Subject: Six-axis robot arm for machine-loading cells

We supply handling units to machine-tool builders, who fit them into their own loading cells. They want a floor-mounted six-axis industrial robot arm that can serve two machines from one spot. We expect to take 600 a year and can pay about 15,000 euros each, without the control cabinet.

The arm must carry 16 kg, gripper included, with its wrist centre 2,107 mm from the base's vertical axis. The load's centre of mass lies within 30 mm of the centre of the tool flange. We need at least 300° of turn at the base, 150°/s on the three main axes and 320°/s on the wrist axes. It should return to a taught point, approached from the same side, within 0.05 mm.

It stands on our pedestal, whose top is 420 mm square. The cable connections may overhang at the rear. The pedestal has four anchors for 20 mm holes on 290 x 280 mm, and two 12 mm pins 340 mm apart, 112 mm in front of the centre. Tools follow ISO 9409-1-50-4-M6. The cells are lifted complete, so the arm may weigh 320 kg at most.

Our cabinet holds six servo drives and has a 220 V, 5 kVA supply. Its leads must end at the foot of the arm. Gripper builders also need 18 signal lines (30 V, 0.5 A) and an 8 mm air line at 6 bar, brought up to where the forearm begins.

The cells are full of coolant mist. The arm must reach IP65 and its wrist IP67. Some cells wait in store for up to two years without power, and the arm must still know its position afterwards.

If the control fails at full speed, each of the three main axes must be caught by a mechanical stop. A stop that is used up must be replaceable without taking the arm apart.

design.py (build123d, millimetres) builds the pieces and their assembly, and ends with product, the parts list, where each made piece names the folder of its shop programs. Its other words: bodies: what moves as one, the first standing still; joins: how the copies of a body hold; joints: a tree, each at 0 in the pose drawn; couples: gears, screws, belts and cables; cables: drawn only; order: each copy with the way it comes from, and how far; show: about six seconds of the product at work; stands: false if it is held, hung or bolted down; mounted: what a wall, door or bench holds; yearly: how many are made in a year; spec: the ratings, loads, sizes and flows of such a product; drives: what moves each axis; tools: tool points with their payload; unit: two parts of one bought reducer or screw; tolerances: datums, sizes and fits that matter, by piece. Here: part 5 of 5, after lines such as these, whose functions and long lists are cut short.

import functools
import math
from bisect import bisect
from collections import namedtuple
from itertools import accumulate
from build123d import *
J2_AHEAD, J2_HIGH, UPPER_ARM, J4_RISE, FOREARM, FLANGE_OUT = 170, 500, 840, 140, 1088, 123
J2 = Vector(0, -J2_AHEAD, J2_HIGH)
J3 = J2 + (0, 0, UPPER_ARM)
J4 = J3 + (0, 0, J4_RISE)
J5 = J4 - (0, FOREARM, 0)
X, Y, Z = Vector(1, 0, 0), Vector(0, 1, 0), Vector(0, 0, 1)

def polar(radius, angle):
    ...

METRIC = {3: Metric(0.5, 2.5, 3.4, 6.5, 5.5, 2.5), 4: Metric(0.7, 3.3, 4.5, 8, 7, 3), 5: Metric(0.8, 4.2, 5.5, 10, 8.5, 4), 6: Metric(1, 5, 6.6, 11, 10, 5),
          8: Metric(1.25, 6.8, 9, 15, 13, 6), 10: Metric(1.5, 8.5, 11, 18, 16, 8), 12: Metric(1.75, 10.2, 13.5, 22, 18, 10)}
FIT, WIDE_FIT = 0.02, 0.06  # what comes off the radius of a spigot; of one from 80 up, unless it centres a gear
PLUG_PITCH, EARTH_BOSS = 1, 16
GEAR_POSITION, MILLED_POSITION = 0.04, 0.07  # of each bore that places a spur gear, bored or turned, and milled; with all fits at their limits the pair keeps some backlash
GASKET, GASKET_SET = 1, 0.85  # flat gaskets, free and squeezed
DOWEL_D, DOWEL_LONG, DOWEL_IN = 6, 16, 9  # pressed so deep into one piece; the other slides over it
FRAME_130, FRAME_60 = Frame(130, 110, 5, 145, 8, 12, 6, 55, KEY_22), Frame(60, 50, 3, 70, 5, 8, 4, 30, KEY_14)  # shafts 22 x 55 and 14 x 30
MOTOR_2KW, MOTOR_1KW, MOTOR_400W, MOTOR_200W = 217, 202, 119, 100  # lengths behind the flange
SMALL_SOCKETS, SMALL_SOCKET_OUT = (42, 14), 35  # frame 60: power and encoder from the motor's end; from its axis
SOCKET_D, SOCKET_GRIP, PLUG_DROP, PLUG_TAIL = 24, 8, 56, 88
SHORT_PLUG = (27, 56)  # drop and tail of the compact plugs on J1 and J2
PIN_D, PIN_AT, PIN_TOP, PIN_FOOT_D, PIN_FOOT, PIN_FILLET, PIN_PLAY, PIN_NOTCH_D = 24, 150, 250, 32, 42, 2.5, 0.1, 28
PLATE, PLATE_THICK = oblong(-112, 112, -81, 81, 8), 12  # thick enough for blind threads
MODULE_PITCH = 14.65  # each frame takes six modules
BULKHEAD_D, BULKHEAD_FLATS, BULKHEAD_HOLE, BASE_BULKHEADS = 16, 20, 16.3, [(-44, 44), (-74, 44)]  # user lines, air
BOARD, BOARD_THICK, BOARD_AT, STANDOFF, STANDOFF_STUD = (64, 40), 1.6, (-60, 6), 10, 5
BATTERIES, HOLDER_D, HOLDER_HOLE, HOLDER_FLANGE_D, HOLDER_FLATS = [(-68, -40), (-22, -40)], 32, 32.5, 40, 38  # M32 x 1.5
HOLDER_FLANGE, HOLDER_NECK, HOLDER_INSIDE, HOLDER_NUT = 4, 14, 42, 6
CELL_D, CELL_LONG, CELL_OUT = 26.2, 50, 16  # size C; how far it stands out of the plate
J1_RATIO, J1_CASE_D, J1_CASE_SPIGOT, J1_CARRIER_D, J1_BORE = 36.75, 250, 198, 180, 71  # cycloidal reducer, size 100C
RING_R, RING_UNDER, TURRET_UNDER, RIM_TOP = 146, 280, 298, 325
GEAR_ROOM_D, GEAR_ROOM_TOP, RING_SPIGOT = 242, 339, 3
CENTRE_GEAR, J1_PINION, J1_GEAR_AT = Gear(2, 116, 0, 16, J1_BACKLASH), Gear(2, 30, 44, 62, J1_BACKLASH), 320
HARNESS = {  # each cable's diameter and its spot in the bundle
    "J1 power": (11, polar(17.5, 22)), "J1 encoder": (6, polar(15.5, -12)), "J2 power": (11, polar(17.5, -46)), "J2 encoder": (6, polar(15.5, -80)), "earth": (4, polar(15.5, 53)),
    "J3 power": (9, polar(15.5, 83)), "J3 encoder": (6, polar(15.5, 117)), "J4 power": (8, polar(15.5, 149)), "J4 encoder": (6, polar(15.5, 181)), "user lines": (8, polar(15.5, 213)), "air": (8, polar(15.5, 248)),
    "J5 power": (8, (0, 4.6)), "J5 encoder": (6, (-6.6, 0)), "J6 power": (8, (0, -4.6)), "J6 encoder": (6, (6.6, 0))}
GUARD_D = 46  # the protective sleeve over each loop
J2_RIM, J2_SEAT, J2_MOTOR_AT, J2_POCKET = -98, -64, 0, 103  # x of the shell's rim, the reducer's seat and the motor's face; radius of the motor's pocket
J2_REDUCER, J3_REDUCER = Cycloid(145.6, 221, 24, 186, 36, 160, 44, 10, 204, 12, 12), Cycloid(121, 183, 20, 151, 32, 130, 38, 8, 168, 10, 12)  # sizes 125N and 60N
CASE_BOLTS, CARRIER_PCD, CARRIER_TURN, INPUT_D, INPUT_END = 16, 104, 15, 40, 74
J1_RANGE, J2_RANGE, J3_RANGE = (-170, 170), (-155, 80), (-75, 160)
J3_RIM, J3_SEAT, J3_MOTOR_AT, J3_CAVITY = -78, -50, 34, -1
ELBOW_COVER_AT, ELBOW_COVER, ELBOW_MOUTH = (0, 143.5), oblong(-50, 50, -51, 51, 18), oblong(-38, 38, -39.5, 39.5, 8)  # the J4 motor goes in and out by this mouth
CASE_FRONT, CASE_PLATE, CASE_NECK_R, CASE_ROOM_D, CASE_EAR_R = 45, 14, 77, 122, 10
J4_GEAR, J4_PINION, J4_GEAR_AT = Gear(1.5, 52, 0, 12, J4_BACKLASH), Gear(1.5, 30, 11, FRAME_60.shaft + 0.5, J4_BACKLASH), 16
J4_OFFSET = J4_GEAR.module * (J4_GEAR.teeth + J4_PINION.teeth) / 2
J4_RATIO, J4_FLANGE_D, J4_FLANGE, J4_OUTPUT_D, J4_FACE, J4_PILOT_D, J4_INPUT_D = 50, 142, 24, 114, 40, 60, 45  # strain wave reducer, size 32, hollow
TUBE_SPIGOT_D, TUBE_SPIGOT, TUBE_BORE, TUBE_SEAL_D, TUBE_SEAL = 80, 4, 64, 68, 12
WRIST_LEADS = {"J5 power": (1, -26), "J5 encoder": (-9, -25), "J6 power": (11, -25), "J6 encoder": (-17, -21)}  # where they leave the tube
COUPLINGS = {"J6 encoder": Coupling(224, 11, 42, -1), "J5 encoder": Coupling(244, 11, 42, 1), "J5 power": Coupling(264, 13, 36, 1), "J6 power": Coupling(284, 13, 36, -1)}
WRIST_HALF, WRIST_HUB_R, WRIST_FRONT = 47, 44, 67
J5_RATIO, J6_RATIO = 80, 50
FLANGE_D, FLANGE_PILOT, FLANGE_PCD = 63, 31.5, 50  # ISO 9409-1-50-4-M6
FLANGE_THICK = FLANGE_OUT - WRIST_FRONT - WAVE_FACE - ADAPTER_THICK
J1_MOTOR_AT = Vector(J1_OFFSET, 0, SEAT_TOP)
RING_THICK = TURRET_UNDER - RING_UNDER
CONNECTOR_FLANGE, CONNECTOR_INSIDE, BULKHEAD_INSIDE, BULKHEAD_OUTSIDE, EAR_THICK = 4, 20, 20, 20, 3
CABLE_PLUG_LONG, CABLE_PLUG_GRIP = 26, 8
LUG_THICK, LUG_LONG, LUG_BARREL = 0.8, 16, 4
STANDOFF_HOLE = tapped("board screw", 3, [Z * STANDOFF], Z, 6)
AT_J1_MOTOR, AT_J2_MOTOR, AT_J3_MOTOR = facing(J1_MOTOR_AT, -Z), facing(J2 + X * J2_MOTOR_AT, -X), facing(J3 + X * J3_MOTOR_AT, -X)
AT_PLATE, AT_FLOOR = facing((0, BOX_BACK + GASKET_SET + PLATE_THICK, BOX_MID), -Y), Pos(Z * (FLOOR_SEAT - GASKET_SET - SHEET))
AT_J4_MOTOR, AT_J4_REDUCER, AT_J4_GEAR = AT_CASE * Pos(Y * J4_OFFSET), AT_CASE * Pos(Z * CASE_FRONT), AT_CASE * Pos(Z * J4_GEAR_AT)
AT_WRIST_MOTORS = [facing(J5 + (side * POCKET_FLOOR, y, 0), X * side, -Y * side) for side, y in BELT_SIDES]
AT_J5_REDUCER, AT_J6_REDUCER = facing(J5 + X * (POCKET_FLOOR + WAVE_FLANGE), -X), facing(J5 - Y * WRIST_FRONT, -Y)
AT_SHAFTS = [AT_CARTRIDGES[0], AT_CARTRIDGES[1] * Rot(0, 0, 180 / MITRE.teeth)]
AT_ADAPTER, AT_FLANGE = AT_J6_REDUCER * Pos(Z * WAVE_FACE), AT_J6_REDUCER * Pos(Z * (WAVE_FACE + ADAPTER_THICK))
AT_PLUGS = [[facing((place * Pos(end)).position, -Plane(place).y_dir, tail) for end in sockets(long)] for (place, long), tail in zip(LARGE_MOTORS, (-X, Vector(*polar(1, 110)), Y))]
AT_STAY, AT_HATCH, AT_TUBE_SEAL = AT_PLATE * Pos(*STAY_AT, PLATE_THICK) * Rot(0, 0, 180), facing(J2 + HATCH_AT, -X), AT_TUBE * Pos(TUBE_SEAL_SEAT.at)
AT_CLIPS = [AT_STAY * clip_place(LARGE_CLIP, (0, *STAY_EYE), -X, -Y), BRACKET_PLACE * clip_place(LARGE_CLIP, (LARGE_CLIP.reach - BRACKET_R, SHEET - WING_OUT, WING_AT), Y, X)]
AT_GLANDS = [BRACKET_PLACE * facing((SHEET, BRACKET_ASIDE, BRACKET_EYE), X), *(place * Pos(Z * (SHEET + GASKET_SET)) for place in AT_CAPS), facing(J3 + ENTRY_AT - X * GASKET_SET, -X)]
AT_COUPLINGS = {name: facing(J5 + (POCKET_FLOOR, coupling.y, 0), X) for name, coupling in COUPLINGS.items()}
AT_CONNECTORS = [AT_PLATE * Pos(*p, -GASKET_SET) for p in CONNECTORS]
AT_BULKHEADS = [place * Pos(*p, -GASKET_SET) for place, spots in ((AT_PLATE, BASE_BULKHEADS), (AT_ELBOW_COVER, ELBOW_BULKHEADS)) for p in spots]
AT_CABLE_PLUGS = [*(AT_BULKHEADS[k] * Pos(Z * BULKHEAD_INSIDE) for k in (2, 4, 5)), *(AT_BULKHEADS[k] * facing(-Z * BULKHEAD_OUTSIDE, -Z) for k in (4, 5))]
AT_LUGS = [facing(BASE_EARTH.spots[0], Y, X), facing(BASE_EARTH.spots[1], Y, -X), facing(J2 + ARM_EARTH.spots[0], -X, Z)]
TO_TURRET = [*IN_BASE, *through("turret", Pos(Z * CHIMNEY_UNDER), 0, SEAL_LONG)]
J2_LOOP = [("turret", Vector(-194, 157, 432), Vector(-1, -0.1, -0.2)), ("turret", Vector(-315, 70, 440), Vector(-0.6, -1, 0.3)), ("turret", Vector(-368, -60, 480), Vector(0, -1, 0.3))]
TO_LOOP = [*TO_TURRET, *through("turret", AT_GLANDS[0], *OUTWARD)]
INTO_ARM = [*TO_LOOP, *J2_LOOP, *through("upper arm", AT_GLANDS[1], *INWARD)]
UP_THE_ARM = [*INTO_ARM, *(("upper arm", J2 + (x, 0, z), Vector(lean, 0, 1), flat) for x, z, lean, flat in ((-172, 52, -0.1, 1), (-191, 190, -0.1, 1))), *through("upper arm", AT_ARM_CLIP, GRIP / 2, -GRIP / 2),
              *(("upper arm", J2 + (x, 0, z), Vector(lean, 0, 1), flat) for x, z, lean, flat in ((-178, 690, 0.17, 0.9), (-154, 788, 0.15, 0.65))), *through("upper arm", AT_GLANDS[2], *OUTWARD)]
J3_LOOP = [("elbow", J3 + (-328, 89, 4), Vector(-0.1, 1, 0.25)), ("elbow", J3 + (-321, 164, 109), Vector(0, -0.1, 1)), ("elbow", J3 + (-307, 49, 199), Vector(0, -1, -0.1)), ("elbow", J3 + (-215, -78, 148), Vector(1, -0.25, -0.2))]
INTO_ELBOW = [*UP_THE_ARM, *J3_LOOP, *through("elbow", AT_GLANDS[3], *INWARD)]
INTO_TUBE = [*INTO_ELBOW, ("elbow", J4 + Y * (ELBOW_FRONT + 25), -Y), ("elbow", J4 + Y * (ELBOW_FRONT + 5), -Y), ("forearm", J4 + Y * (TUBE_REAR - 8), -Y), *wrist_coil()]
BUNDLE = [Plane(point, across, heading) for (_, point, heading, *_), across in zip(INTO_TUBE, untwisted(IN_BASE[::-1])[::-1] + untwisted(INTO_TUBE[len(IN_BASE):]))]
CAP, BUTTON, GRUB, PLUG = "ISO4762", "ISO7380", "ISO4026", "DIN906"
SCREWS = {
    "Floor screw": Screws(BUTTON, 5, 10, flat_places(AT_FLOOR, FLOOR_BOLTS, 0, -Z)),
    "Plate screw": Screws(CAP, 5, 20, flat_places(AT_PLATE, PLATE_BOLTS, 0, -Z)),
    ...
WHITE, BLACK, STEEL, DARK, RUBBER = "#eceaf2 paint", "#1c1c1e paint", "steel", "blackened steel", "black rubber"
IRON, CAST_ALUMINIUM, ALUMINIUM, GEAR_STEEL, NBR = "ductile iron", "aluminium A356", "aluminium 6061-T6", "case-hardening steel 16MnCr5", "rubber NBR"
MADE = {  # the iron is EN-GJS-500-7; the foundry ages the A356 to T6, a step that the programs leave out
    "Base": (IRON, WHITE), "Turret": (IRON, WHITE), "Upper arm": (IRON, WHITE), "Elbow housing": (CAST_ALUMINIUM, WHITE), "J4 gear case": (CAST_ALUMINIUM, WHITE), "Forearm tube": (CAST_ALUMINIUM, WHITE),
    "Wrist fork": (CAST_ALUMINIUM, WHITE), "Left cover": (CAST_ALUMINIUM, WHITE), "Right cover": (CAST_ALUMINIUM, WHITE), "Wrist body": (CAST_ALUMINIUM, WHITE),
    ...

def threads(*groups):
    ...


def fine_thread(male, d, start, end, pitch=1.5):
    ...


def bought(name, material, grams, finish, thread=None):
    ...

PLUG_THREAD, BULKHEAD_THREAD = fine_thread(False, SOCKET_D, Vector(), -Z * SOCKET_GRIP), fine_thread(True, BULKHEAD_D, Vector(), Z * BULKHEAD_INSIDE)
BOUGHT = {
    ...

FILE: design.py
    **{f"{axis} power coupling": bought(f"latching plug and socket with mounting ear, 6 poles, 500 V 9 A, coded {code}", "PA6", 8, "white plastic") for axis, code in (("J5", "A"), ("J6", "B"))},
    **{f"{axis} encoder coupling": bought(f"latching signal plug and socket with mounting ear, 8 poles, shielded, coded {code}", "zinc", 12, "chrome") for axis, code in (("J5", "I"), ("J6", "II"))},
    "Short motor plug": bought("keyed angled motor plug with cable clamp, compact, 40 A", "aluminium", 85, BLACK, PLUG_THREAD), "Elbow plug": bought("keyed angled motor plug with cable clamp, 40 A", "aluminium", 110, BLACK, PLUG_THREAD),  # the encoders' have signal contacts
    "Power connector": bought("heavy-duty bulkhead connector, size 24B, coded A, with six clip-in modules, each 3 poles 40 A and 4 poles 10 A, 500 V", "aluminium", 360, "grey paint"),
    "Encoder connector": bought("heavy-duty bulkhead connector, size 24B, coded B, with six clip-in modules, each 8 poles, shielded", "aluminium", 360, "grey paint"),
    "User socket": bought("circular panel socket M16, 19 poles, 30 V 0.5 A", "brass", 25, "chrome", BULKHEAD_THREAD), "Air union": bought("push-in bulkhead union M16 for 8 mm tube", "brass", 25, "chrome", BULKHEAD_THREAD),
    "Connector gasket": bought("flange gasket for a bulkhead housing of size 24B", NBR, 2.5, RUBBER), "Sealing ring": bought("flat sealing ring for M16, 16 x 20 x 1", NBR, 0.2, RUBBER),
    "Lock nut": bought("lock nut M16 x 1.5", "brass", 6, "chrome", fine_thread(False, BULKHEAD_D, Z * 5, Vector())),
    "Encoder battery": bought("lithium cell ER26500, size C, 3.6 V 8.5 Ah, not rechargeable", "steel", 52, "white plastic"),
    "Battery holder": {**bought("sealed panel battery holder M32 x 1.5 for one C cell, with spring contacts, two leads and a plug", "PA6", 20, "black plastic"),
                       "threads": [fine_thread(True, HOLDER_D, Vector(), Z * HOLDER_INSIDE), fine_thread(True, HOLDER_D, -Z * HOLDER_FLANGE, -Z * HOLDER_NECK)]},
    "Battery cap": bought("screw cap M32 x 1.5 of the battery holder, with seal and contact", "PA6", 10, "black plastic", fine_thread(False, HOLDER_D, -Z * HOLDER_FLANGE, -Z * CELL_OUT)),
    "Holder nut": bought("lock nut M32 x 1.5", "PA6", 3, "black plastic", fine_thread(False, HOLDER_D, Z * HOLDER_NUT, Vector())), "Holder sealing ring": bought("flat sealing ring for M32, 32 x 40 x 1", NBR, 0.6, RUBBER),
    "Standoff": {**bought(f"hexagon spacer M3 x {STANDOFF}, male and female", "brass", 2, "brass"), "threads": [*threads(STANDOFF_HOLE), fine_thread(True, 3, Vector(), -Z * STANDOFF_STUD, METRIC[3].pitch)]},
    "Dowel": {"bought": f"ISO2338 {DOWEL_D}x{DOWEL_LONG}"}, "Dog dowel": bought("hardened dowel pin ISO 8734 10 x 50", "steel", 30, STEEL), "Key": bought("parallel key DIN 6885 A 3 x 3 x 8", "steel", 0.5, STEEL),
    "J1 pinion washer": bought("washer ISO 7094 8", "steel", 13, STEEL), "J4 pinion washer": bought("washer ISO 7094 5", "steel", 4, STEEL), "Shaft washer": bought("thick washer DIN 7349 4.3", "steel", 1, STEEL),
    "Earth washer": bought("toothed lock washer DIN 6798 A 6.4", "steel", 0.4, STEEL), "Earth lug": bought("crimp ring terminal DIN 46234 6-2.5", "copper", 1, "chrome"),
    "Motor plate washer": {"bought": "ISO7089 M5"}, "Gear case washer": {"bought": "ISO7089 M8"}, "Fork washer": {"bought": "ISO7089 M8"}, "Tube washer": {"bought": "ISO7089 M6"},
    "Keeper washer": bought("large washer ISO 7093 6", "steel", 3, "zinc steel"), "J5 output washer": bought("small washer ISO 7092 6", "steel", 0.8, STEEL), "Clip nut": {"bought": "ISO4032 M6"},
    **{name: {"bought": f"{s.standard} M{s.size}x{s.long}", "finish": "zinc steel" if name in ("Tube screw", "Fork screw", "J6 case screw", "Stop block screw", "Earth screw", "Gear case screw, thread lock") else DARK} for name, s in SCREWS.items() if s.standard != PLUG},
    **{name: bought(f"taper plug DIN 906 M{s.size} x 1, with thread sealant", "steel", grams, "zinc steel", fine_thread(True, s.size, Vector(), -Z * s.long, PLUG_PITCH))
       for name, grams in (("Grease plug", 2), ("Large plug", 3)) for s in [SCREWS[name]]},
}


def each(name, *numbers):
    """The copies of a piece with those numbers; of a set of screws, all if none are given."""
    return [f"{name}-{k}" for k in numbers or (range(1, len(SCREWS[name].places) + 1) if name in SCREWS else [1])]


def all_of(*names):
    return [copy for name in names for copy in each(name)]


def washers_of(name):
    """The washers of a set of screws."""
    return each(name.split(" screw")[0] + " washer", *range(1, len(SCREWS[name].places) + 1))


WRIST_COUPLINGS = [f"{name} coupling-1" for name in COUPLINGS]
BODIES = {
    "base": ["Base-1"],
    "turret": [*all_of("Turret", "Turret ring", "J1 reducer case", "Lower ring O ring", "Upper ring O ring", "Centre gear bearing outer ring", "J1 lip seal", "Stop dog", "Dog dowel", "Harness bracket", "Harness seal", "J2 reducer case",
                       "J2 O ring", "J1 case screw", "Turret screw", "Stop dog screw", "Bracket screw, thread lock", "J2 case screw"), *each("Stop pad", 1, 2), *each("Motor 2 kW", 1, 2), *each("Motor O ring", 1, 2),
               *each("Short motor plug", 1, 2, 3, 4), *each("Large motor screw", *range(1, 9)), *each("Grease plug", 1, 2, 3, 4, 12), "Harness clip-2", "Clip screw, thread lock-2", "Clip nut-2",
               *all_of("Harness gland", "Gland nut", "J2 insert")],
    "J1 input": all_of("J1 reducer input", "J1 centre gear", "Centre gear screw, thread lock", "Centre gear bearing inner ring"),
    "J1 rotor": all_of("Rotor 2 kW", "J1 pinion", "J1 pinion washer", "J1 pinion screw, thread lock"),
    "J2 rotor": ["Rotor 2 kW-2", "J2 reducer input-1", "Input gear screw, thread lock-1"],
    "upper arm": [*all_of("Upper arm", "J2 reducer carrier", "J3 reducer carrier", "J2 carrier screw", "J3 carrier screw", "Stop block screw", "Cap screw"), *each("Stop block", 1, 2), *each("Stop buffer", 1, 2, 3, 4),
                  *each("Hub cap", 1, 2), *each("Cap gasket", 1, 2), *each("Carrier O ring", 2, 3), *each("Grease plug", 8, 9, 10, 11), *each("Large plug", 1, 2), "Earth lug-3", "Earth washer-3", "Earth screw-3",
                  *each("Harness gland", 2, 3), *each("Gland nut", 2, 3), *each("Gland sealing ring", 1, 2), "J2 insert-2", *each("J3 insert", 1, 2),
                  *all_of("Arm hatch", "Hatch O ring", "Hatch screw", "Arm clip", "Arm clip screw, thread lock")],
    "elbow": [*all_of("Elbow housing", "J3 reducer case", "J3 O ring", "J3 motor", "Elbow cover", "Elbow gasket", "J4 gear case", "J4 lip seal", "J4 liner", "Liner screw, thread lock", "Motor 400 W", "J4 motor O ring", "J4 reducer case", "J4 ring", "J3 case screw",
                      "Elbow cover screw", "Gear case screw, thread lock", "J4 case screw", "Power feed through", "Encoder feed through"), "Motor O ring-3", "User socket-2", "Air union-2", *each("Lock nut", 3, 4, 5, 6), *each("Sealing ring", 3, 4, 5, 6),
              *each("Elbow plug", 1, 2), *each("Dowel", 1, 2), *each("Cable plug", 1, 2, 3, 4, 5), "Harness gland-4", "Gland nut-4", "Gland sealing ring-3", "J3 insert-3", *washers_of("Gear case screw, thread lock"),
              *each("Large motor screw", 9, 10, 11, 12), *each("Small motor screw", 1, 2, 3, 4), *each("Grease plug", 5, 6, 7, 14), *each("Large plug", 3, 4)],
    "J3 rotor": ["J3 rotor-1", "J3 reducer input-1", "Input gear screw, thread lock-2"],
    "J4 input": all_of("J4 wave generator", "J4 gear", "J4 gear screw, thread lock"),
    "J4 rotor": ["Rotor 400 W-1", "J4 pinion-1", "J4 pinion washer-1", "J4 pinion screw, thread lock-1"],
    "forearm": [*all_of("Forearm tube", "J4 reducer output", "Forearm collar", "J4 sleeve", "Wrist harness seal", "Wrist fork", "Left cover", "Right cover", "J5 belt", "J6 belt", "J5 reducer case", "Wrist bearing outer ring",
                        "J4 output screw", "J4 sleeve screw", "Tube screw", "Fork screw", "Motor plate screw", "Side cover screw", "J5 case screw, thread lock"), "Motor 400 W-2", "J6 motor-1", *each("Side gasket", 1, 2),
                *each("Motor plate", 1, 2), *each("Motor plate washer", *range(1, 9)), *each("Small motor screw", *range(5, 13)), *washers_of("Tube screw"), *washers_of("Fork screw"),
                *each("Dowel", 4, 5), *WRIST_COUPLINGS, *all_of("Coupling screw, thread lock", "J5 lip seal")],
    "J5 input": ["J5 wave generator-1", "Driven pulley-1", "Shaft washer-1", "Shaft screw, thread lock-1"],
    "J5 rotor": ["Rotor 400 W-2", "Motor pulley-1", "Pulley set screw, thread lock-1"],
    "J6 rotor": ["J6 rotor-1", "Motor pulley-2", "Pulley set screw, thread lock-2"],
    "wrist": [*all_of("Wrist body", "J5 reducer output", "Wrist bearing inner ring", "J6 reducer case", "J5 output screw", "Cartridge screw", "J6 case screw", "Cross cartridge", "Bearing cartridge", "Shaft lip seal"),
              *each("Shaft bearing outer ring", 1, 2, 3, 4), *washers_of("J5 output screw"), *each("Grease plug", 15, 16, 17, 18)],
    "cross shaft": ["Bevel shaft-1", "Mitre gear-1", "Driven pulley-2", "Seal race-1", *each("Key", 1, 2), *each("Shaft bearing inner ring", 1, 2), *each("Shaft washer", 2, 4), *each("Shaft screw, thread lock", 2, 4)],
    "J6 input": ["Bevel shaft-2", "Mitre gear-2", "J6 wave generator-1", *each("Key", 3, 4), *each("Shaft bearing inner ring", 3, 4), *each("Shaft washer", 3, 5), *each("Shaft screw, thread lock", 3, 5)],
    "flange": all_of("Tool flange", "Flange adapter", "J6 reducer output", "J6 output screw, thread lock", "Flange screw"),
}


def hinge(name, on_body, moves, at, axis, limits=None):
    return {"name": name, "type": "hinge", "on": on_body, "moves": moves, "at": at, "axis": axis, **({"range": limits} if limits else {})}


def spindle(name, on_body, at, axis):
    return hinge(name, on_body, name, at, axis)


def put(copies, way, travel):
    return {"put": [copies] if isinstance(copies, str) else copies, "from": way, "travel": travel}


def drive_in(name, *numbers, travel=None):
    s = SCREWS[name]
    return put(each(name, *numbers), Plane(s.places[numbers[0] - 1 if numbers else 0]).z_dir, travel or s.long + 15)


def beside_tube(name):
    """Washers and screws that are brought in sideways, between the two flanges of the forearm tube."""
    return [{"put": [copy], "path": [Plane(place).z_dir * 40, Vector(place.position.X, 0, place.position.Z - J4.Z)]} for copies in (washers_of(name), each(name)) for copy, place in zip(copies, SCREWS[name].places)]


def first(*copies):
    return {"put": list(copies)}


def group(name, *steps):
    return {"group": name, "steps": list(steps)}


def motor_with_pulley(k, way, *parts):
    return group(f"wrist motor {k}", first(*parts), put(f"Motor plate-{k}", way, 40), drive_in("Small motor screw", *range(4 * k + 1, 4 * k + 5), travel=130), put(f"Motor pulley-{k}", way, 30),
                 drive_in("Pulley set screw, thread lock", k))


def cartridge(name, k, way, *sealing):
    rings, aside = lambda n: [f"Shaft bearing inner ring-{n}", f"Shaft bearing outer ring-{n}"], Plane(AT_SHAFTS[k - 1]).x_dir
    return [first(name), put(rings(2 * k - 1), -way, 30), put(f"Bevel shaft-{k}", way, 80), put(rings(2 * k), way, 40), *sealing, put(f"Key-{2 * k - 1}", aside, 20), {"put": [f"Key-{2 * k}"], "path": [aside * 2.5, way * 20]},
            put(f"Mitre gear-{k}", -way, 30), put(f"Shaft washer-{k + 3}", -way, 20), drive_in("Shaft screw, thread lock", k + 3)]


def gland(k, *nut_path):
    """A gland with its sealing ring, nut and insert."""
    out, insert = Plane(AT_GLANDS[k - 1]).z_dir, ("J2 insert-1", "J2 insert-2", "J3 insert-2", "J3 insert-3")[k - 1]
    return [*[put(f"Gland sealing ring-{k - 1}", out, 20)] * (k > 1), put(f"Harness gland-{k}", out, 30), {"put": [f"Gland nut-{k}"], "path": list(nut_path) or [-out * 20]}, put(insert, out, 35)]


def clip(k, *path):
    out = Plane(AT_CLIPS[k - 1]).y_dir
    return [{"put": [f"Harness clip-{k}"], "path": list(path)}, drive_in("Clip screw, thread lock", k), put(f"Clip nut-{k}", out, 15)]


# The harness is no step of this list: it is drawn in before the plates and caps close, and only then are its split inserts laid round it and clamped.
# Each lead is made up on the bench and can be changed alone: those of J1 and J2 go down the sleeve with their connector modules first, the others up with their small plugs first.
# The gear rooms are greased before their plugs go in, simplified. Each has an inlet and, on its far side, an outlet; only the J5 reducer is sealed for life.
ORDER = [
    first("Base-1"), put(each("Earth lug", 1, 2), Y, 40), put(each("Earth washer", 1, 2), Y, 40), drive_in("Earth screw", 1, 2, travel=50), put("Earth washer-4", Z, 20), drive_in("Earth screw", 4), drive_in("Grease plug", 13),
    put(["Dowel-3", "Drain O ring-1"], Z, 20), put("J1 sleeve-1", Z, 60), drive_in("J1 sleeve screw", travel=170), put("J1 liner-1", Z, 200), put("Carrier O ring-1", Z, 170),
    group("turret casting", first("Turret-1"), put("J1 lip seal-1", -Z, 80), drive_in("Grease plug", 12)),
    group("turret ring", first("Turret ring-1"), put("Dog dowel-1", Z, 45)),
    group("turret", first(*all_of("J1 reducer case", "J1 reducer carrier", "J1 reducer input")), put("Lower ring O ring-1", Z, 90), put("@turret ring", Z, 90), drive_in("J1 case screw", travel=90),
          put("J1 centre gear-1", Z, 50), drive_in("Centre gear screw, thread lock"), put(all_of("Centre gear bearing inner ring", "Centre gear bearing outer ring"), Z, 30), put("Upper ring O ring-1", Z, 70),
          put("@turret casting", Z, 80), drive_in("Turret screw", travel=90), put("Stop dog-1", -Z, 70), drive_in("Stop dog screw", travel=70), put("Stop pad-1", X, 15), put("Stop pad-2", -X, 15)),
    put("@turret", Z, 170), drive_in("J1 carrier screw", travel=250),
    {"put": ["Stop pin-1"], "path": [Z * (PIN_FOOT + 4), Y * 110]}, put("Keeper washer-1", Z, 15), drive_in("Keeper screw, thread lock"),
    group("J1 motor", first("Motor 2 kW-1", "Rotor 2 kW-1"), put("J1 pinion-1", -Z, 60), put("J1 pinion washer-1", -Z, 25), drive_in("J1 pinion screw, thread lock")),
    put("Motor O ring-1", Z, 20), put("@J1 motor", Z, 90), drive_in("Large motor screw", 1, 2, 3, 4, travel=220),
    put("Harness bracket-1", Z, 60), drive_in("Bracket screw, thread lock"), put("Harness seal-1", Z, 60), *clip(2, Z * 30, Vector(*polar(220, 65))), *gland(1), drive_in("Grease plug", 1, 2), drive_in("Grease plug", 3, 4, travel=120),
    group("J2 reducer", first(*all_of("J2 reducer case", "J2 reducer carrier")), put("J2 O ring-1", X, 60)), put("@J2 reducer", -X, 130), drive_in("J2 case screw"),
    group("J2 motor", first("Motor 2 kW-2", "Rotor 2 kW-2"), put("J2 reducer input-1", -X, 60), drive_in("Input gear screw, thread lock", 1)), put("Motor O ring-2", X, 120), put("@J2 motor", X, 200),
    drive_in("Large motor screw", 5, 6, 7, 8, travel=220), put(each("Short motor plug", 1, 2), Y, 20), {"put": ["Short motor plug-3"], "path": [-Z * (SOCKET_GRIP + 0.5), X * 110]}, put("Short motor plug-4", -Z, 20),
    group("upper arm", first("Upper arm-1"), put(each("Stop block", 1, 2), X, 30), drive_in("Stop block screw"), put(each("Stop buffer", 1, 3), Y, 15), put(each("Stop buffer", 2, 4), -Y, 15), put(each("Carrier O ring", 2, 3), X, 20),
          drive_in("Large plug", 1, 2)),
    put("@upper arm", -X, 60), drive_in("J2 carrier screw", travel=140),
    group("J3 reducer", first(*all_of("J3 reducer case", "J3 reducer carrier")), put("J3 O ring-1", X, 80)),
    group("J3 motor", first("J3 motor-1", "J3 rotor-1"), put("J3 reducer input-1", -X, 60), drive_in("Input gear screw, thread lock", 2)),
    group("J4 gear case", first("J4 gear case-1"), put(all_of("J4 lip seal", "J4 motor O ring"), Y, 20), put("J4 liner-1", Y, 110), drive_in("Liner screw, thread lock"), drive_in("Grease plug", 7), drive_in("Grease plug", 14)),
    group("J4 motor", first("Motor 400 W-1", "Rotor 400 W-1"), put("J4 pinion-1", -Y, 30), put("J4 pinion washer-1", -Y, 20), drive_in("J4 pinion screw, thread lock")),
    group("J4 reducer", first(*all_of("J4 reducer case", "J4 reducer output", "J4 wave generator")), put("J4 gear-1", Y, 30), drive_in("J4 gear screw, thread lock")),
    group("elbow", first("Elbow housing-1"), put("@J3 reducer", -X, 130), drive_in("J3 case screw"), put("Motor O ring-3", X, 140), put("@J3 motor", X, 220),
          drive_in("Large motor screw", 9, 10, 11, 12, travel=210), put(each("Elbow plug", 1, 2), -Z, 40), drive_in("Grease plug", 5, 6), *gland(4, X * 65, Y * 230), put(each("Dowel", 1, 2), -Y, 25),
          put("@J4 gear case", -Y, 40), put(washers_of("Gear case screw, thread lock"), -Y, 50), drive_in("Gear case screw, thread lock", travel=70),
          put("@J4 reducer", -Y, 50), put("J4 ring-1", -Y, 60), drive_in("J4 case screw")),
    put("@elbow", X, 60), drive_in("J3 carrier screw", travel=130),
    put("Forearm collar-1", -Y, 30), drive_in("J4 output screw", travel=50), put("J4 sleeve-1", -Y, 130), drive_in("J4 sleeve screw", travel=40), put("Dowel-4", -Y, 20), put("Forearm tube-1", -Y, 30), *beside_tube("Tube screw"),
    {"put": ["@J4 motor"], "path": [Y * 34, Vector(0, 12, ELBOW_COVER_AT[1] + 3.5 - J4_RISE - J4_OFFSET), Y * 270]}, drive_in("Small motor screw", 1, 2, 3, 4, travel=290), drive_in("Large plug", 3, 4),
    put("Wrist harness seal-1", -Y, 30),
    group("cross shaft", *cartridge("Cross cartridge-1", 1, -X, put("Seal race-1", -X, 30), put("Shaft lip seal-1", -X, 30)), put(all_of("Wrist bearing inner ring", "Wrist bearing outer ring"), X, 70)),
    group("J6 shaft", *cartridge("Bearing cartridge-1", 2, -Y)), motor_with_pulley(1, X, "Motor 400 W-2", "Rotor 400 W-2"), motor_with_pulley(2, -X, "J6 motor-1", "J6 rotor-1"),
    group("wrist", first("Wrist fork-1"), put("Dowel-5", Y, 20), put("J5 lip seal-1", -X, 30), put("Wrist body-1", -Y, 140), put(all_of("J5 reducer case", "J5 reducer output", "J5 wave generator"), X, 60),
          drive_in("J5 case screw, thread lock"), put(washers_of("J5 output screw"), -X, 110), drive_in("J5 output screw", travel=130),
          put("@cross shaft", -X, 90), drive_in("Cartridge screw", 1, 2, 3, 4, travel=50), put("@J6 shaft", -Y, 90), drive_in("Cartridge screw", 5, 6, 7, 8, travel=50),
          put(all_of("J6 reducer case", "J6 reducer output", "J6 wave generator"), -Y, 40), drive_in("J6 case screw", travel=50), put("Shaft washer-3", -Y, 50), drive_in("Shaft screw, thread lock", 3, travel=50),
          put("Flange adapter-1", -Y, 20), drive_in("J6 output screw, thread lock"), put("Tool flange-1", -Y, 20), drive_in("Flange screw"), *(drive_in("Grease plug", k) for k in (15, 16, 17, 18)),
          *(step for k, way in ((1, X), (2, -X)) for step in (
              put(f"@wrist motor {k}", way, 150), put(each("Motor plate washer", *range(4 * k - 3, 4 * k + 1)), way, 30), drive_in("Motor plate screw", *range(4 * k - 3, 4 * k + 1), travel=40),
              put(f"Driven pulley-{k}", way, 30), put(f"Shaft washer-{k}", way, 20), drive_in("Shaft screw, thread lock", k), {"put": [f"J{k + 4} belt-1"], "in_place": "wound"}))),  # the endless belt is slipped on with the motor slid in, which is then drawn back in its slots and clamped
    put("@wrist", -Y, 30), *beside_tube("Fork screw"), put(WRIST_COUPLINGS, X, 30), drive_in("Coupling screw, thread lock"),
    put("Side gasket-1", X, 30), put("Left cover-1", X, 30), drive_in("Side cover screw", *range(1, 7)), put("Side gasket-2", -X, 30), put("Right cover-1", -X, 30), drive_in("Side cover screw", *range(7, 13)),
    drive_in("Grease plug", 8, 9, 10, 11, travel=120), put("Earth lug-3", -X, 100), put("Earth washer-3", -X, 100), drive_in("Earth screw", 3, travel=110),
    group("arm clip", first("Arm clip-1"), put("J3 insert-1", Z, 30)), {"put": ["@arm clip"], "path": [-X, -Y * 10, -X * 80]}, drive_in("Arm clip screw, thread lock", travel=90),
    group("hatch", first("Arm hatch-1"), put("Hatch O ring-1", X, 25)), put("@hatch", -X, 30), drive_in("Hatch screw"),
    *(group(f"hub cap {k}", first(f"Hub cap-{k}"), *gland(k + 1)) for k in (1, 2)), put(each("Cap gasket", 1, 2), -X, 40), put("@hub cap 1", -X, 40), put("@hub cap 2", -X, 40), drive_in("Cap screw"),
    group("elbow cover", first("Elbow cover-1"), put(each("Sealing ring", 3, 4, 5, 6), Y, 15), put(["User socket-2", "Air union-2", *all_of("Power feed through", "Encoder feed through")], Y, 30),
          put(each("Lock nut", 3, 4, 5, 6), -Y, 25), put(each("Cable plug", 1, 2, 3), -Y, 20)),
    put("Elbow gasket-1", Y, 20), put("@elbow cover", Y, 60), drive_in("Elbow cover screw"), put(each("Cable plug", 4, 5), Y, 20),
    group("connector plate", first("Connector plate-1"), put(each("Standoff", 1, 2, 3, 4), -Y, 20), put(each("Connector gasket", 1, 2), Y, 15), put(all_of("Power connector", "Encoder connector"), Y, 35), drive_in("Connector screw", travel=40),
          put(each("Holder sealing ring", 1, 2), Y, 15), put(each("Battery holder", 1, 2), Y, 55), put(each("Holder nut", 1, 2), -Y, 40),
          put(each("Sealing ring", 1, 2), Y, 15), put(["User socket-1", "Air union-1"], Y, 30), put(each("Lock nut", 1, 2), -Y, 25), put("Battery board-1", -Y, 20), drive_in("Board screw"),
          put("Harness stay-1", -Y, 30), drive_in("Stay screw"), *clip(1, X * 40), put("Base insert-1", -Y, 30)),
    put("Plate gasket-1", Y, 20), put("@connector plate", Y, 140), drive_in("Plate screw"), put("Floor gasket-1", -Z, 20), put("Floor plate-1", -Z, 20), drive_in("Floor screw"),
    put(each("Encoder battery", 1, 2), Y, 60), put(each("Battery cap", 1, 2), Y, 20),
]


# ---------------------------------------------------------------- cables
def along(name, way):
    """The points of one cable of the bundle, to the end of a way."""
    points = []
    for (body_name, point, heading, *flat), plane in zip(way, BUNDLE):
        offset, squeeze = plane.from_local_coords(HARNESS[name][1]) - point, flat[0] if flat else 1
        points.append((body_name, point + (offset.X * squeeze, offset.Y / squeeze, offset.Z), heading))
    return points


def cable(d, *way, finish=RUBBER):
    return {"d": d, "finish": finish, "through": [list(point) for point in way]}


def at_plate(u, v, depth, way=-Y):
    return "base", (AT_PLATE * Pos(u, v, depth)).position, way


def at_board(u, v, way):
    return at_plate(BOARD_AT[0] + u, BOARD_AT[1] + v, PLATE_THICK + STANDOFF + BOARD_THICK, way)


def at_connector(k, u, v, way=-Y):
    return "base", (AT_CONNECTORS[k] * Pos(u, v, CONNECTOR_INSIDE)).position, way


def at_bulkhead(k, depth=BULKHEAD_INSIDE):
    body_name, way = ("base", -Y) if k < len(BASE_BULKHEADS) else ("elbow", Y)
    return body_name, (AT_BULKHEADS[k] * Pos(Z * depth)).position, way


def at_lug(body_name, k, outward):
    return body_name, (AT_LUGS[k] * Pos(LUG_LONG, 0, LUG_BARREL / 2 + 0.2)).position, Plane(AT_LUGS[k]).x_dir * outward


def into_plug(body_name, place, drop, tail):
    return body_name, (place * Pos(tail, 0, drop)).position, -Plane(place).x_dir


def into_small_plug(body_name, place, long, k, way):
    """The plugs are 20 long and 16 wide."""
    return body_name, (place * Pos(0, -SMALL_SOCKET_OUT, SMALL_SOCKETS[k] - long)).position - way * 10, way


def motor_cable(axis, k, way, *rest):
    name = f"J{axis} {('power', 'encoder')[k]}"
    return cable(HARNESS[name][0], at_connector(k, 0, MODULE_PITCH * (axis - 3.5)), *along(name, way), *rest)


def at_cable_plug(k):
    return "elbow", (AT_CABLE_PLUGS[k] * Pos(Z * CABLE_PLUG_LONG)).position, Y


def j3_jumper(k):
    """From the cover's feed-through, down behind the elbow's shell."""
    tail = into_plug("elbow", AT_PLUGS[2][k], PLUG_DROP, PLUG_TAIL)
    return cable(HARNESS[("J3 power", "J3 encoder")[k]][0], at_cable_plug(3 + k), ("elbow", J3 + (-25, 200 - 22 * k, 85), -Z), ("elbow", J3 + (15, 142 - 12 * k, -35), Vector(0.8, 0, -1)),
                 ("elbow", tail[1] + (-36, 42, 30), Vector(1, 0, -0.9)), tail)


def j4_service_loop(k):
    """It lets the motor come out of the elbow's mouth before it is unplugged."""
    return [("elbow", J3 + (-35, -40, 140 - 12 * k), Y), ("elbow", J3 + (5, 5, 145 - 15 * k), X), ("elbow", J3 + (52, -45 + 15 * k, 160 - 10 * k), -Y), into_small_plug("elbow", AT_J4_MOTOR, MOTOR_400W, k, -X)]


def at_coupling(name, side):
    """Its end, and the point in the fork's room where the lead has made its bend; the harness comes from below, the motor's lead from above."""
    end, bend = (AT_COUPLINGS[name] * Pos(0, side * COUPLINGS[name].long / 2, COUPLINGS[name].high / 2)).position, 3 * HARNESS[name][0]
    return [("forearm", end + (-bend, 0, side * bend), X), ("forearm", end, -Z * side)]


def to_coupling(name, *rest):
    return [("forearm", (AT_TUBE_SEAL * Pos(*WRIST_LEADS[name], z)).position, -Y) for z in (-TUBE_SEAL, 0)] + [("forearm", J5 + point, way) for point, way in rest] + at_coupling(name, -1)


def motor_lead(name, place, long, k, way, *rest):
    """The flying lead of a wrist motor."""
    body_name, point, _ = into_small_plug("forearm", place, long, k, -way)
    return cable(HARNESS[name][0], (body_name, point, way), *(("forearm", J5 + point, way) for point, way in rest), *at_coupling(name, 1))


POWER, ENCODER = 0, 1
BATTERY_SOCKETS, BACKUP_SOCKET = [(-14, -12), (14, -12)], (7, 9)  # on the board

# The cabinet is left out. Its rails enter by the two connectors on the base:
#   six servo drives, 220 V, each with its overcurrent and earth fault trip; rated 12 A and peak 36 A for J1 and J2, peak 22 A for J3, 9 A for J4 and J5, 5 A for J6:
#     power connector, then each motor's power cable (2.5 mm2 to J1 and J2, 1.5 mm2 to J3, 0.75 mm2 from J4, insulated for 90 C)
#   brake supply, 24 V, fused, 1 A for J1 to J3 and 0.3 A for the others, switched by each drive's brake output: two cores of the same cables
#   encoder supply, 5 V, 0.2 A each, and each drive's serial encoder input: encoder connector, then each motor's encoder cable
#   backup, 3.6 V, 0.6 mA: two cells, each through its own fuse and diode on the battery board, encoder connector, two cores of each encoder cable
#   protective earth: power connector to one earth screw in the base, from a second on to the upper arm's; a third, outside, takes the user's second conductor;
#     turret, elbow and forearm have it through their motors, by a core of each power cable
#   user lines, 30 V, 0.5 A, and air, 6 bar: from the connector plate to the elbow cover
# The stop button acts in the cabinet: its two channels cut the drives and the brake supply.
# The J3 leads end at feed-throughs in the elbow's cover, those of J5 and J6 at couplings under the left cover; short leads go on to the motors.
CABLES = [
    motor_cable(1, POWER, TO_TURRET, ("turret", Vector(30, 62, 480), Vector(0, 1, 0.3)), into_plug("turret", AT_PLUGS[0][POWER], *SHORT_PLUG)),
    motor_cable(1, ENCODER, TO_TURRET, ("turret", Vector(35, 45, 530), Vector(0.2, 0.5, 1)), into_plug("turret", AT_PLUGS[0][ENCODER], *SHORT_PLUG)),
    motor_cable(2, POWER, TO_TURRET, ("turret", Vector(41, -39, 448), Vector(0.9, -1, 0)), ("turret", Vector(68, -78, 412), Vector(0.4, -0.4, -1)), into_plug("turret", AT_PLUGS[1][POWER], *SHORT_PLUG)),
    motor_cable(2, ENCODER, TO_TURRET, ("turret", Vector(30, -36, 438), Vector(0.7, -0.7, 0)), ("turret", Vector(120, -78, 412), X), into_plug("turret", AT_PLUGS[1][ENCODER], *SHORT_PLUG)),
    *(motor_cable(3, k, INTO_ELBOW, at_cable_plug(1 + k)) for k in (POWER, ENCODER)), *(j3_jumper(k) for k in (POWER, ENCODER)),
    *(motor_cable(4, k, INTO_ELBOW, *j4_service_loop(k)) for k in (POWER, ENCODER)),
    motor_cable(5, POWER, INTO_TUBE, *to_coupling("J5 power", (Vector(8, 285, -36), Vector(0.5, -1, -0.35)))), motor_cable(5, ENCODER, INTO_TUBE, *to_coupling("J5 encoder", (Vector(-4, 278, -36), Vector(0.25, -1, -0.2)))),
    motor_cable(6, POWER, INTO_TUBE, *to_coupling("J6 power", (Vector(19, 296, -33), Vector(0.8, -1, -0.6)))), motor_cable(6, ENCODER, INTO_TUBE, *to_coupling("J6 encoder", (Vector(-14, 276, -36), Vector(0.1, -1, -0.2)))),
    motor_lead("J5 power", AT_WRIST_MOTORS[0], MOTOR_400W, POWER, Y, (Vector(-21, 233, 44), Vector(0.2, 1, 0)), (Vector(16, 263, 45), X)),
    motor_lead("J5 encoder", AT_WRIST_MOTORS[0], MOTOR_400W, ENCODER, Y, (Vector(-12, 220, 36), Vector(1, 0.3, 0.1)), (Vector(28, 234, 45), Vector(1, 0.5, 0))),
    motor_lead("J6 power", AT_WRIST_MOTORS[1], MOTOR_200W, POWER, Y), motor_lead("J6 encoder", AT_WRIST_MOTORS[1], MOTOR_200W, ENCODER, -Y),
    cable(HARNESS["user lines"][0], at_bulkhead(0), ("base", Vector(-3, 176, 126), Vector(1, -0.3, -0.35)), *along("user lines", INTO_ELBOW), at_cable_plug(0)),
    cable(HARNESS["air"][0], at_bulkhead(1), ("base", Vector(-10, 160, 64), Vector(1, -0.2, 0.2)), *along("air", INTO_ELBOW), at_bulkhead(3)),
    *(cable(GUARD_D, *way, finish="light grey plastic") for way in ((TO_LOOP[-1], *J2_LOOP, INTO_ARM[-2]), (UP_THE_ARM[-1], *J3_LOOP, INTO_ELBOW[-2]))),  # the loops' protective sleeves, of coated fabric
    *(cable(1.5, at_plate(u + 6 * side, v, HOLDER_INSIDE - GASKET_SET), at_plate(u + 4 * side, v + 17, HOLDER_INSIDE + 14, Z), at_board(socket[0] + side, socket[1], Y), finish=finish)
      for (u, v), socket in zip(BATTERIES, BATTERY_SOCKETS) for side, finish in ((-1, "red plastic"), (1, "black plastic"))),
    cable(4, at_board(*BACKUP_SOCKET, -Y), at_plate(-34, -8, 62, Vector(1, 0, -1.5)), at_plate(-4, -32, 62, Vector(1, 0, -0.5)), at_connector(ENCODER, -6, -48, Y)),
    cable(HARNESS["earth"][0], at_connector(POWER, 10, -50), ("base", Vector(96, 120, 58), Vector(0, -1, 0.3)), ("base", Vector(98, 85, 100), Z), ("base", Vector(98, 120, 138), Y), ("base", Vector(100, 178, 143), Y),
          at_lug("base", 0, -1), finish="green plastic"),
    cable(HARNESS["earth"][0], at_lug("base", 1, 1), ("base", Vector(5, 190, 124), Vector(0, -0.8, -1)), *along("earth", INTO_ARM), ("upper arm", J2 + (-168, -22, 36), Vector(1, 0, 0.3)), at_lug("upper arm", 2, -1), finish="green plastic"),
]


def pilots_in_line(reducer, centre, seat, motor_face, *others):
    """The motor's shaft alone centres the input gear, so both pilots are finished in one holding."""
    pilot = centre + (seat + reducer.spigot / 2, 0, reducer.spigot_d / 2)
    return {"general": "ISO 2768-mK", "datums": [centre + (seat, *polar(reducer.pcd / 2, 180 / CASE_BOLTS)), pilot],
            "features": [{"at": pilot, "size": "H7"}, {"at": centre + (motor_face - FRAME_130.pilot_high, 0, FRAME_130.pilot / 2), "size": "H7", "position": 0.04}, *others]}


def gear_centres(position, *pilots):
    """The bores that set a spur pair's centre distance. The later set-up takes its zero from a bore of the earlier one."""
    return [{"at": spot, "size": "H7", "position": position} for spot in pilots]


J1_STAGE, J4_STAGE = CENTRE_GEAR.teeth / J1_PINION.teeth, J4_GEAR.teeth / J4_PINION.teeth
product = {
    "name": "Six-axis industrial robot arm, 16 kg, 2107 mm",
    "yearly": 600,
    "pieces": {**{name: {"folder": name.lower().replace(" ", "_"), "material": material, "finish": finish} for name, (material, finish) in MADE.items()}, **BOUGHT},
    "bodies": BODIES,
    "joins": [  # the milled flanges from the elbow to the tool flange also have anaerobic sealant between them, which isn't listed
        ["Centre gear bearing inner ring-1", "J1 reducer input-1", "press"], ["J1 lip seal-1", "Turret-1", "press"], ["J4 lip seal-1", "J4 gear case-1", "press"],
        ["J5 lip seal-1", "Wrist fork-1", "press"], ["Shaft lip seal-1", "Cross cartridge-1", "press"], ["Wrist bearing inner ring-1", "Cross cartridge-1", "press"], *([f"Shaft bearing inner ring-{k}", f"Bevel shaft-{(k + 1) // 2}", "press"] for k in range(1, 5)),
        ["Centre gear bearing outer ring-1", "Turret-1", "glue"], ["Wrist bearing outer ring-1", "Wrist fork-1", "glue"],  # outer rings slide in with retaining compound, and the bearings keep their play
        *([f"Shaft bearing outer ring-{k}", ("Cross cartridge-1", "Bearing cartridge-1")[k > 2], "glue"] for k in range(1, 5)),
        *([f"Dowel-{k + 1}", holder, "press"] for k, holder in enumerate(all_of("Elbow housing", "Elbow housing", "Base", "Forearm collar", "Wrist fork"))), ["Dog dowel-1", "Turret ring-1", "press"],
        *([copy, "Stop dog-1", "glue"] for copy in each("Stop pad", 1, 2)), *([f"Stop buffer-{k + 1}", f"Stop block-{k // 2 + 1}", "glue"] for k in range(4)),
        ["Base insert-1", "Harness clip-1", "clamp"], ["Harness seal-1", "Harness clip-2", "clamp"], ["J3 insert-1", "Arm clip-1", "clamp"], ["Harness seal-1", "Turret-1", "press"],
        *([insert, f"Harness gland-{k + 1}", "press"] for k, insert in enumerate((*each("J2 insert", 1, 2), *each("J3 insert", 2, 3)))),
        ["Wrist harness seal-1", "Forearm tube-1", "press"],
    ],
    "joints": [
        hinge("J1", "base", "turret", Z * RING_UNDER, Z, J1_RANGE), hinge("J2", "turret", "upper arm", J2 + X * J2_SEAT, -X, J2_RANGE), hinge("J3", "upper arm", "elbow", J3 + X * J3_SEAT, -X, J3_RANGE),
        hinge("J4", "elbow", "forearm", AT_J4_REDUCER.position, -Y, (-180, 180)), hinge("J5", "forearm", "wrist", J5, -X, (-140, 140)), hinge("J6", "wrist", "flange", AT_FLANGE.position, -Y, (-360, 360)),
        spindle("J1 input", "turret", Z * J1_GEAR_AT, Z), spindle("J1 rotor", "turret", J1_MOTOR_AT, Z), spindle("J2 rotor", "turret", AT_J2_MOTOR.position, -X), spindle("J3 rotor", "elbow", AT_J3_MOTOR.position, -X),
        spindle("J4 input", "elbow", AT_J4_REDUCER.position, -Y), spindle("J4 rotor", "elbow", AT_J4_MOTOR.position, -Y), spindle("J5 input", "forearm", AT_J5_REDUCER.position, -X),
        spindle("J5 rotor", "forearm", AT_WRIST_MOTORS[0].position, -X), spindle("J6 input", "wrist", J5 - Y * WRIST_HALF, -Y), spindle("cross shaft", "wrist", J5 - X * WRIST_HALF, -X),
        spindle("J6 rotor", "forearm", AT_WRIST_MOTORS[1].position, -X),
    ],
    "couples": [
        {"follows": "J1 input", "drive": "J1", "ratio": -J1_RATIO, "between": ["J1 reducer input-1", "J1 reducer carrier-1"], "unit": True},
        {"follows": "J1 rotor", "drive": "J1 input", "ratio": -J1_STAGE, "between": ["J1 pinion-1", "J1 centre gear-1"]},
        {"follows": "J2 rotor", "drive": "J2", "ratio": J2_REDUCER.ratio, "between": ["J2 reducer input-1", "J2 reducer carrier-1"], "unit": True},
        {"follows": "J3 rotor", "drive": "J3", "ratio": -J3_REDUCER.ratio, "between": ["J3 reducer input-1", "J3 reducer carrier-1"], "unit": True},
        {"follows": "J4 input", "drive": "J4", "ratio": -J4_RATIO, "between": ["J4 wave generator-1", "J4 reducer output-1"], "unit": True},
        {"follows": "J4 rotor", "drive": "J4 input", "ratio": -J4_STAGE, "between": ["J4 pinion-1", "J4 gear-1"]},
        {"follows": "J5 input", "drive": "J5", "ratio": -J5_RATIO, "between": ["J5 wave generator-1", "J5 reducer output-1"], "unit": True},
        {"follows": "J5 rotor", "drive": "J5 input", "between": ["Motor pulley-1", "Driven pulley-1"], "belt": "J5 belt-1"},
        {"follows": "J6 input", "drive": "J6", "ratio": -J6_RATIO, "between": ["J6 wave generator-1", "J6 reducer output-1"], "unit": True},
        {"follows": "cross shaft", "drive": "J6 input", "ratio": -1, "between": ["Mitre gear-1", "Mitre gear-2"]},
        {"follows": "J6 rotor", "drive": "cross shaft", "between": ["Motor pulley-2", "Driven pulley-2"], "belt": "J6 belt-1"},  # the rotor also turns with J5, turn for turn, and the control allows for it
    ],
    # The control plans each move within the tilting moments of the main bearings, 2450 N m at J1 and 580 N m at J4: stretched out with 16 kg, J2 gets 5.8 rad/s2 and J3 10 rad/s2.
    # The peaks are for braking in an emergency, and stay under those bearings' momentary limits, which are twice as high.
    "drives": [  # torques: at most 0.85 of the motor's times its ratio, and at most the reducer's rating
        {"joint": "J1", "by": ["Motor 2 kW-1", "Rotor 2 kW-1"], "rated": 980, "peak": 2450, "speed": 190, "brake": True},
        {"joint": "J2", "by": ["Motor 2 kW-2", "Rotor 2 kW-2"], "rated": 1180, "peak": 3000, "speed": 175, "brake": True},
        {"joint": "J3", "by": ["J3 motor-1", "J3 rotor-1"], "rated": 580, "peak": 1500, "speed": 200, "brake": True},
        {"joint": "J4", "by": ["Motor 400 W-1", "Rotor 400 W-1"], "rated": 80, "peak": 270, "speed": 400, "brake": True},
        {"joint": "J5", "by": ["Motor 400 W-2", "Rotor 400 W-2"], "rated": 44, "peak": 96, "speed": 360, "brake": True},
        {"joint": "J6", "by": ["J6 motor-1", "J6 rotor-1"], "rated": 22, "peak": 73, "speed": 610, "brake": True, "with": "J5"},
    ],
    "tools": [{"on": "Tool flange-1", "at": J5 - Y * FLANGE_OUT, "payload_kg": 16}],
    "cables": CABLES,
    "order": ORDER,
    "show": [
        {"move": {"J1": -40, "J2": -50, "J3": -5, "J5": -35}, "seconds": 1.4},
        {"move": {"J1": -10, "J2": -10, "J3": 45, "J4": 90, "J5": 60, "J6": 180}, "seconds": 1.3},
        {"move": {"J1": 135, "J2": -45, "J3": -10, "J4": 0, "J5": -35, "J6": -180}, "seconds": 1.8},
        {"move": {"J1": 0, "J2": 0, "J3": 0, "J4": 0, "J5": 0, "J6": 0}, "seconds": 1.5},
    ],
    "tolerances": {"Tool flange": {"general": "ISO 2768-mK", "datums": [X * (FLANGE_PCD / 2 - 6), (FLANGE_D / 2, 0, FLANGE_THICK / 2)],  # ISO 9409-1
                                   "features": [{"at": (FLANGE_D / 2, 0, FLANGE_THICK / 2), "size": "h7"}, {"at": (FLANGE_PILOT / 2, 0, FLANGE_THICK - 3), "size": "H7"}]},
                   "Turret": pilots_in_line(J2_REDUCER, J2, J2_SEAT, J2_MOTOR_AT, *gear_centres(MILLED_POSITION, (0, GEAR_ROOM_D / 2, TURRET_UNDER + RING_SPIGOT), J1_MOTOR_AT + (0, FRAME_130.pilot / 2, -FRAME_130.pilot_high))),
                   "Elbow housing": pilots_in_line(J3_REDUCER, Vector(), J3_SEAT, J3_MOTOR_AT),
                   "Turret ring": {"general": "ISO 2768-mK", "datums": [X * (RING_R - 4), (J1_CASE_SPIGOT / 2, 0, RING_THICK / 2)],
                                   "features": [{"at": (J1_CASE_SPIGOT / 2, 0, RING_THICK / 2), "size": "H7"},
                                                {"at": (GEAR_ROOM_D / 2 - FIT, 0, RING_THICK + RING_SPIGOT / 2), "size": "h7", "position": GEAR_POSITION}]},
                   "J4 gear case": {"general": "ISO 2768-mK", "datums": [(0, 5 - CASE_NECK_R, CASE_FRONT), (CASE_ROOM_D / 2, 0, CASE_FRONT - 3)],
                                    "features": [{"at": (CASE_ROOM_D / 2, 0, CASE_FRONT - 3), "size": "H7"}, *gear_centres(GEAR_POSITION, (FRAME_60.pilot / 2, J4_OFFSET, FRAME_60.pilot_high))]}},
    "stands": False,
    "mounted": ["Base-1"],  # by four M16 anchors and two dowels, which belong to the floor
    "spec": {"grams": 260000, "volts": 220, "watts": 5000, "ip": 65, "mates": [["Tool flange-1", "PCD 50"]]},  # the wrist is IP67, and 5000 is the supply's rating in VA
}
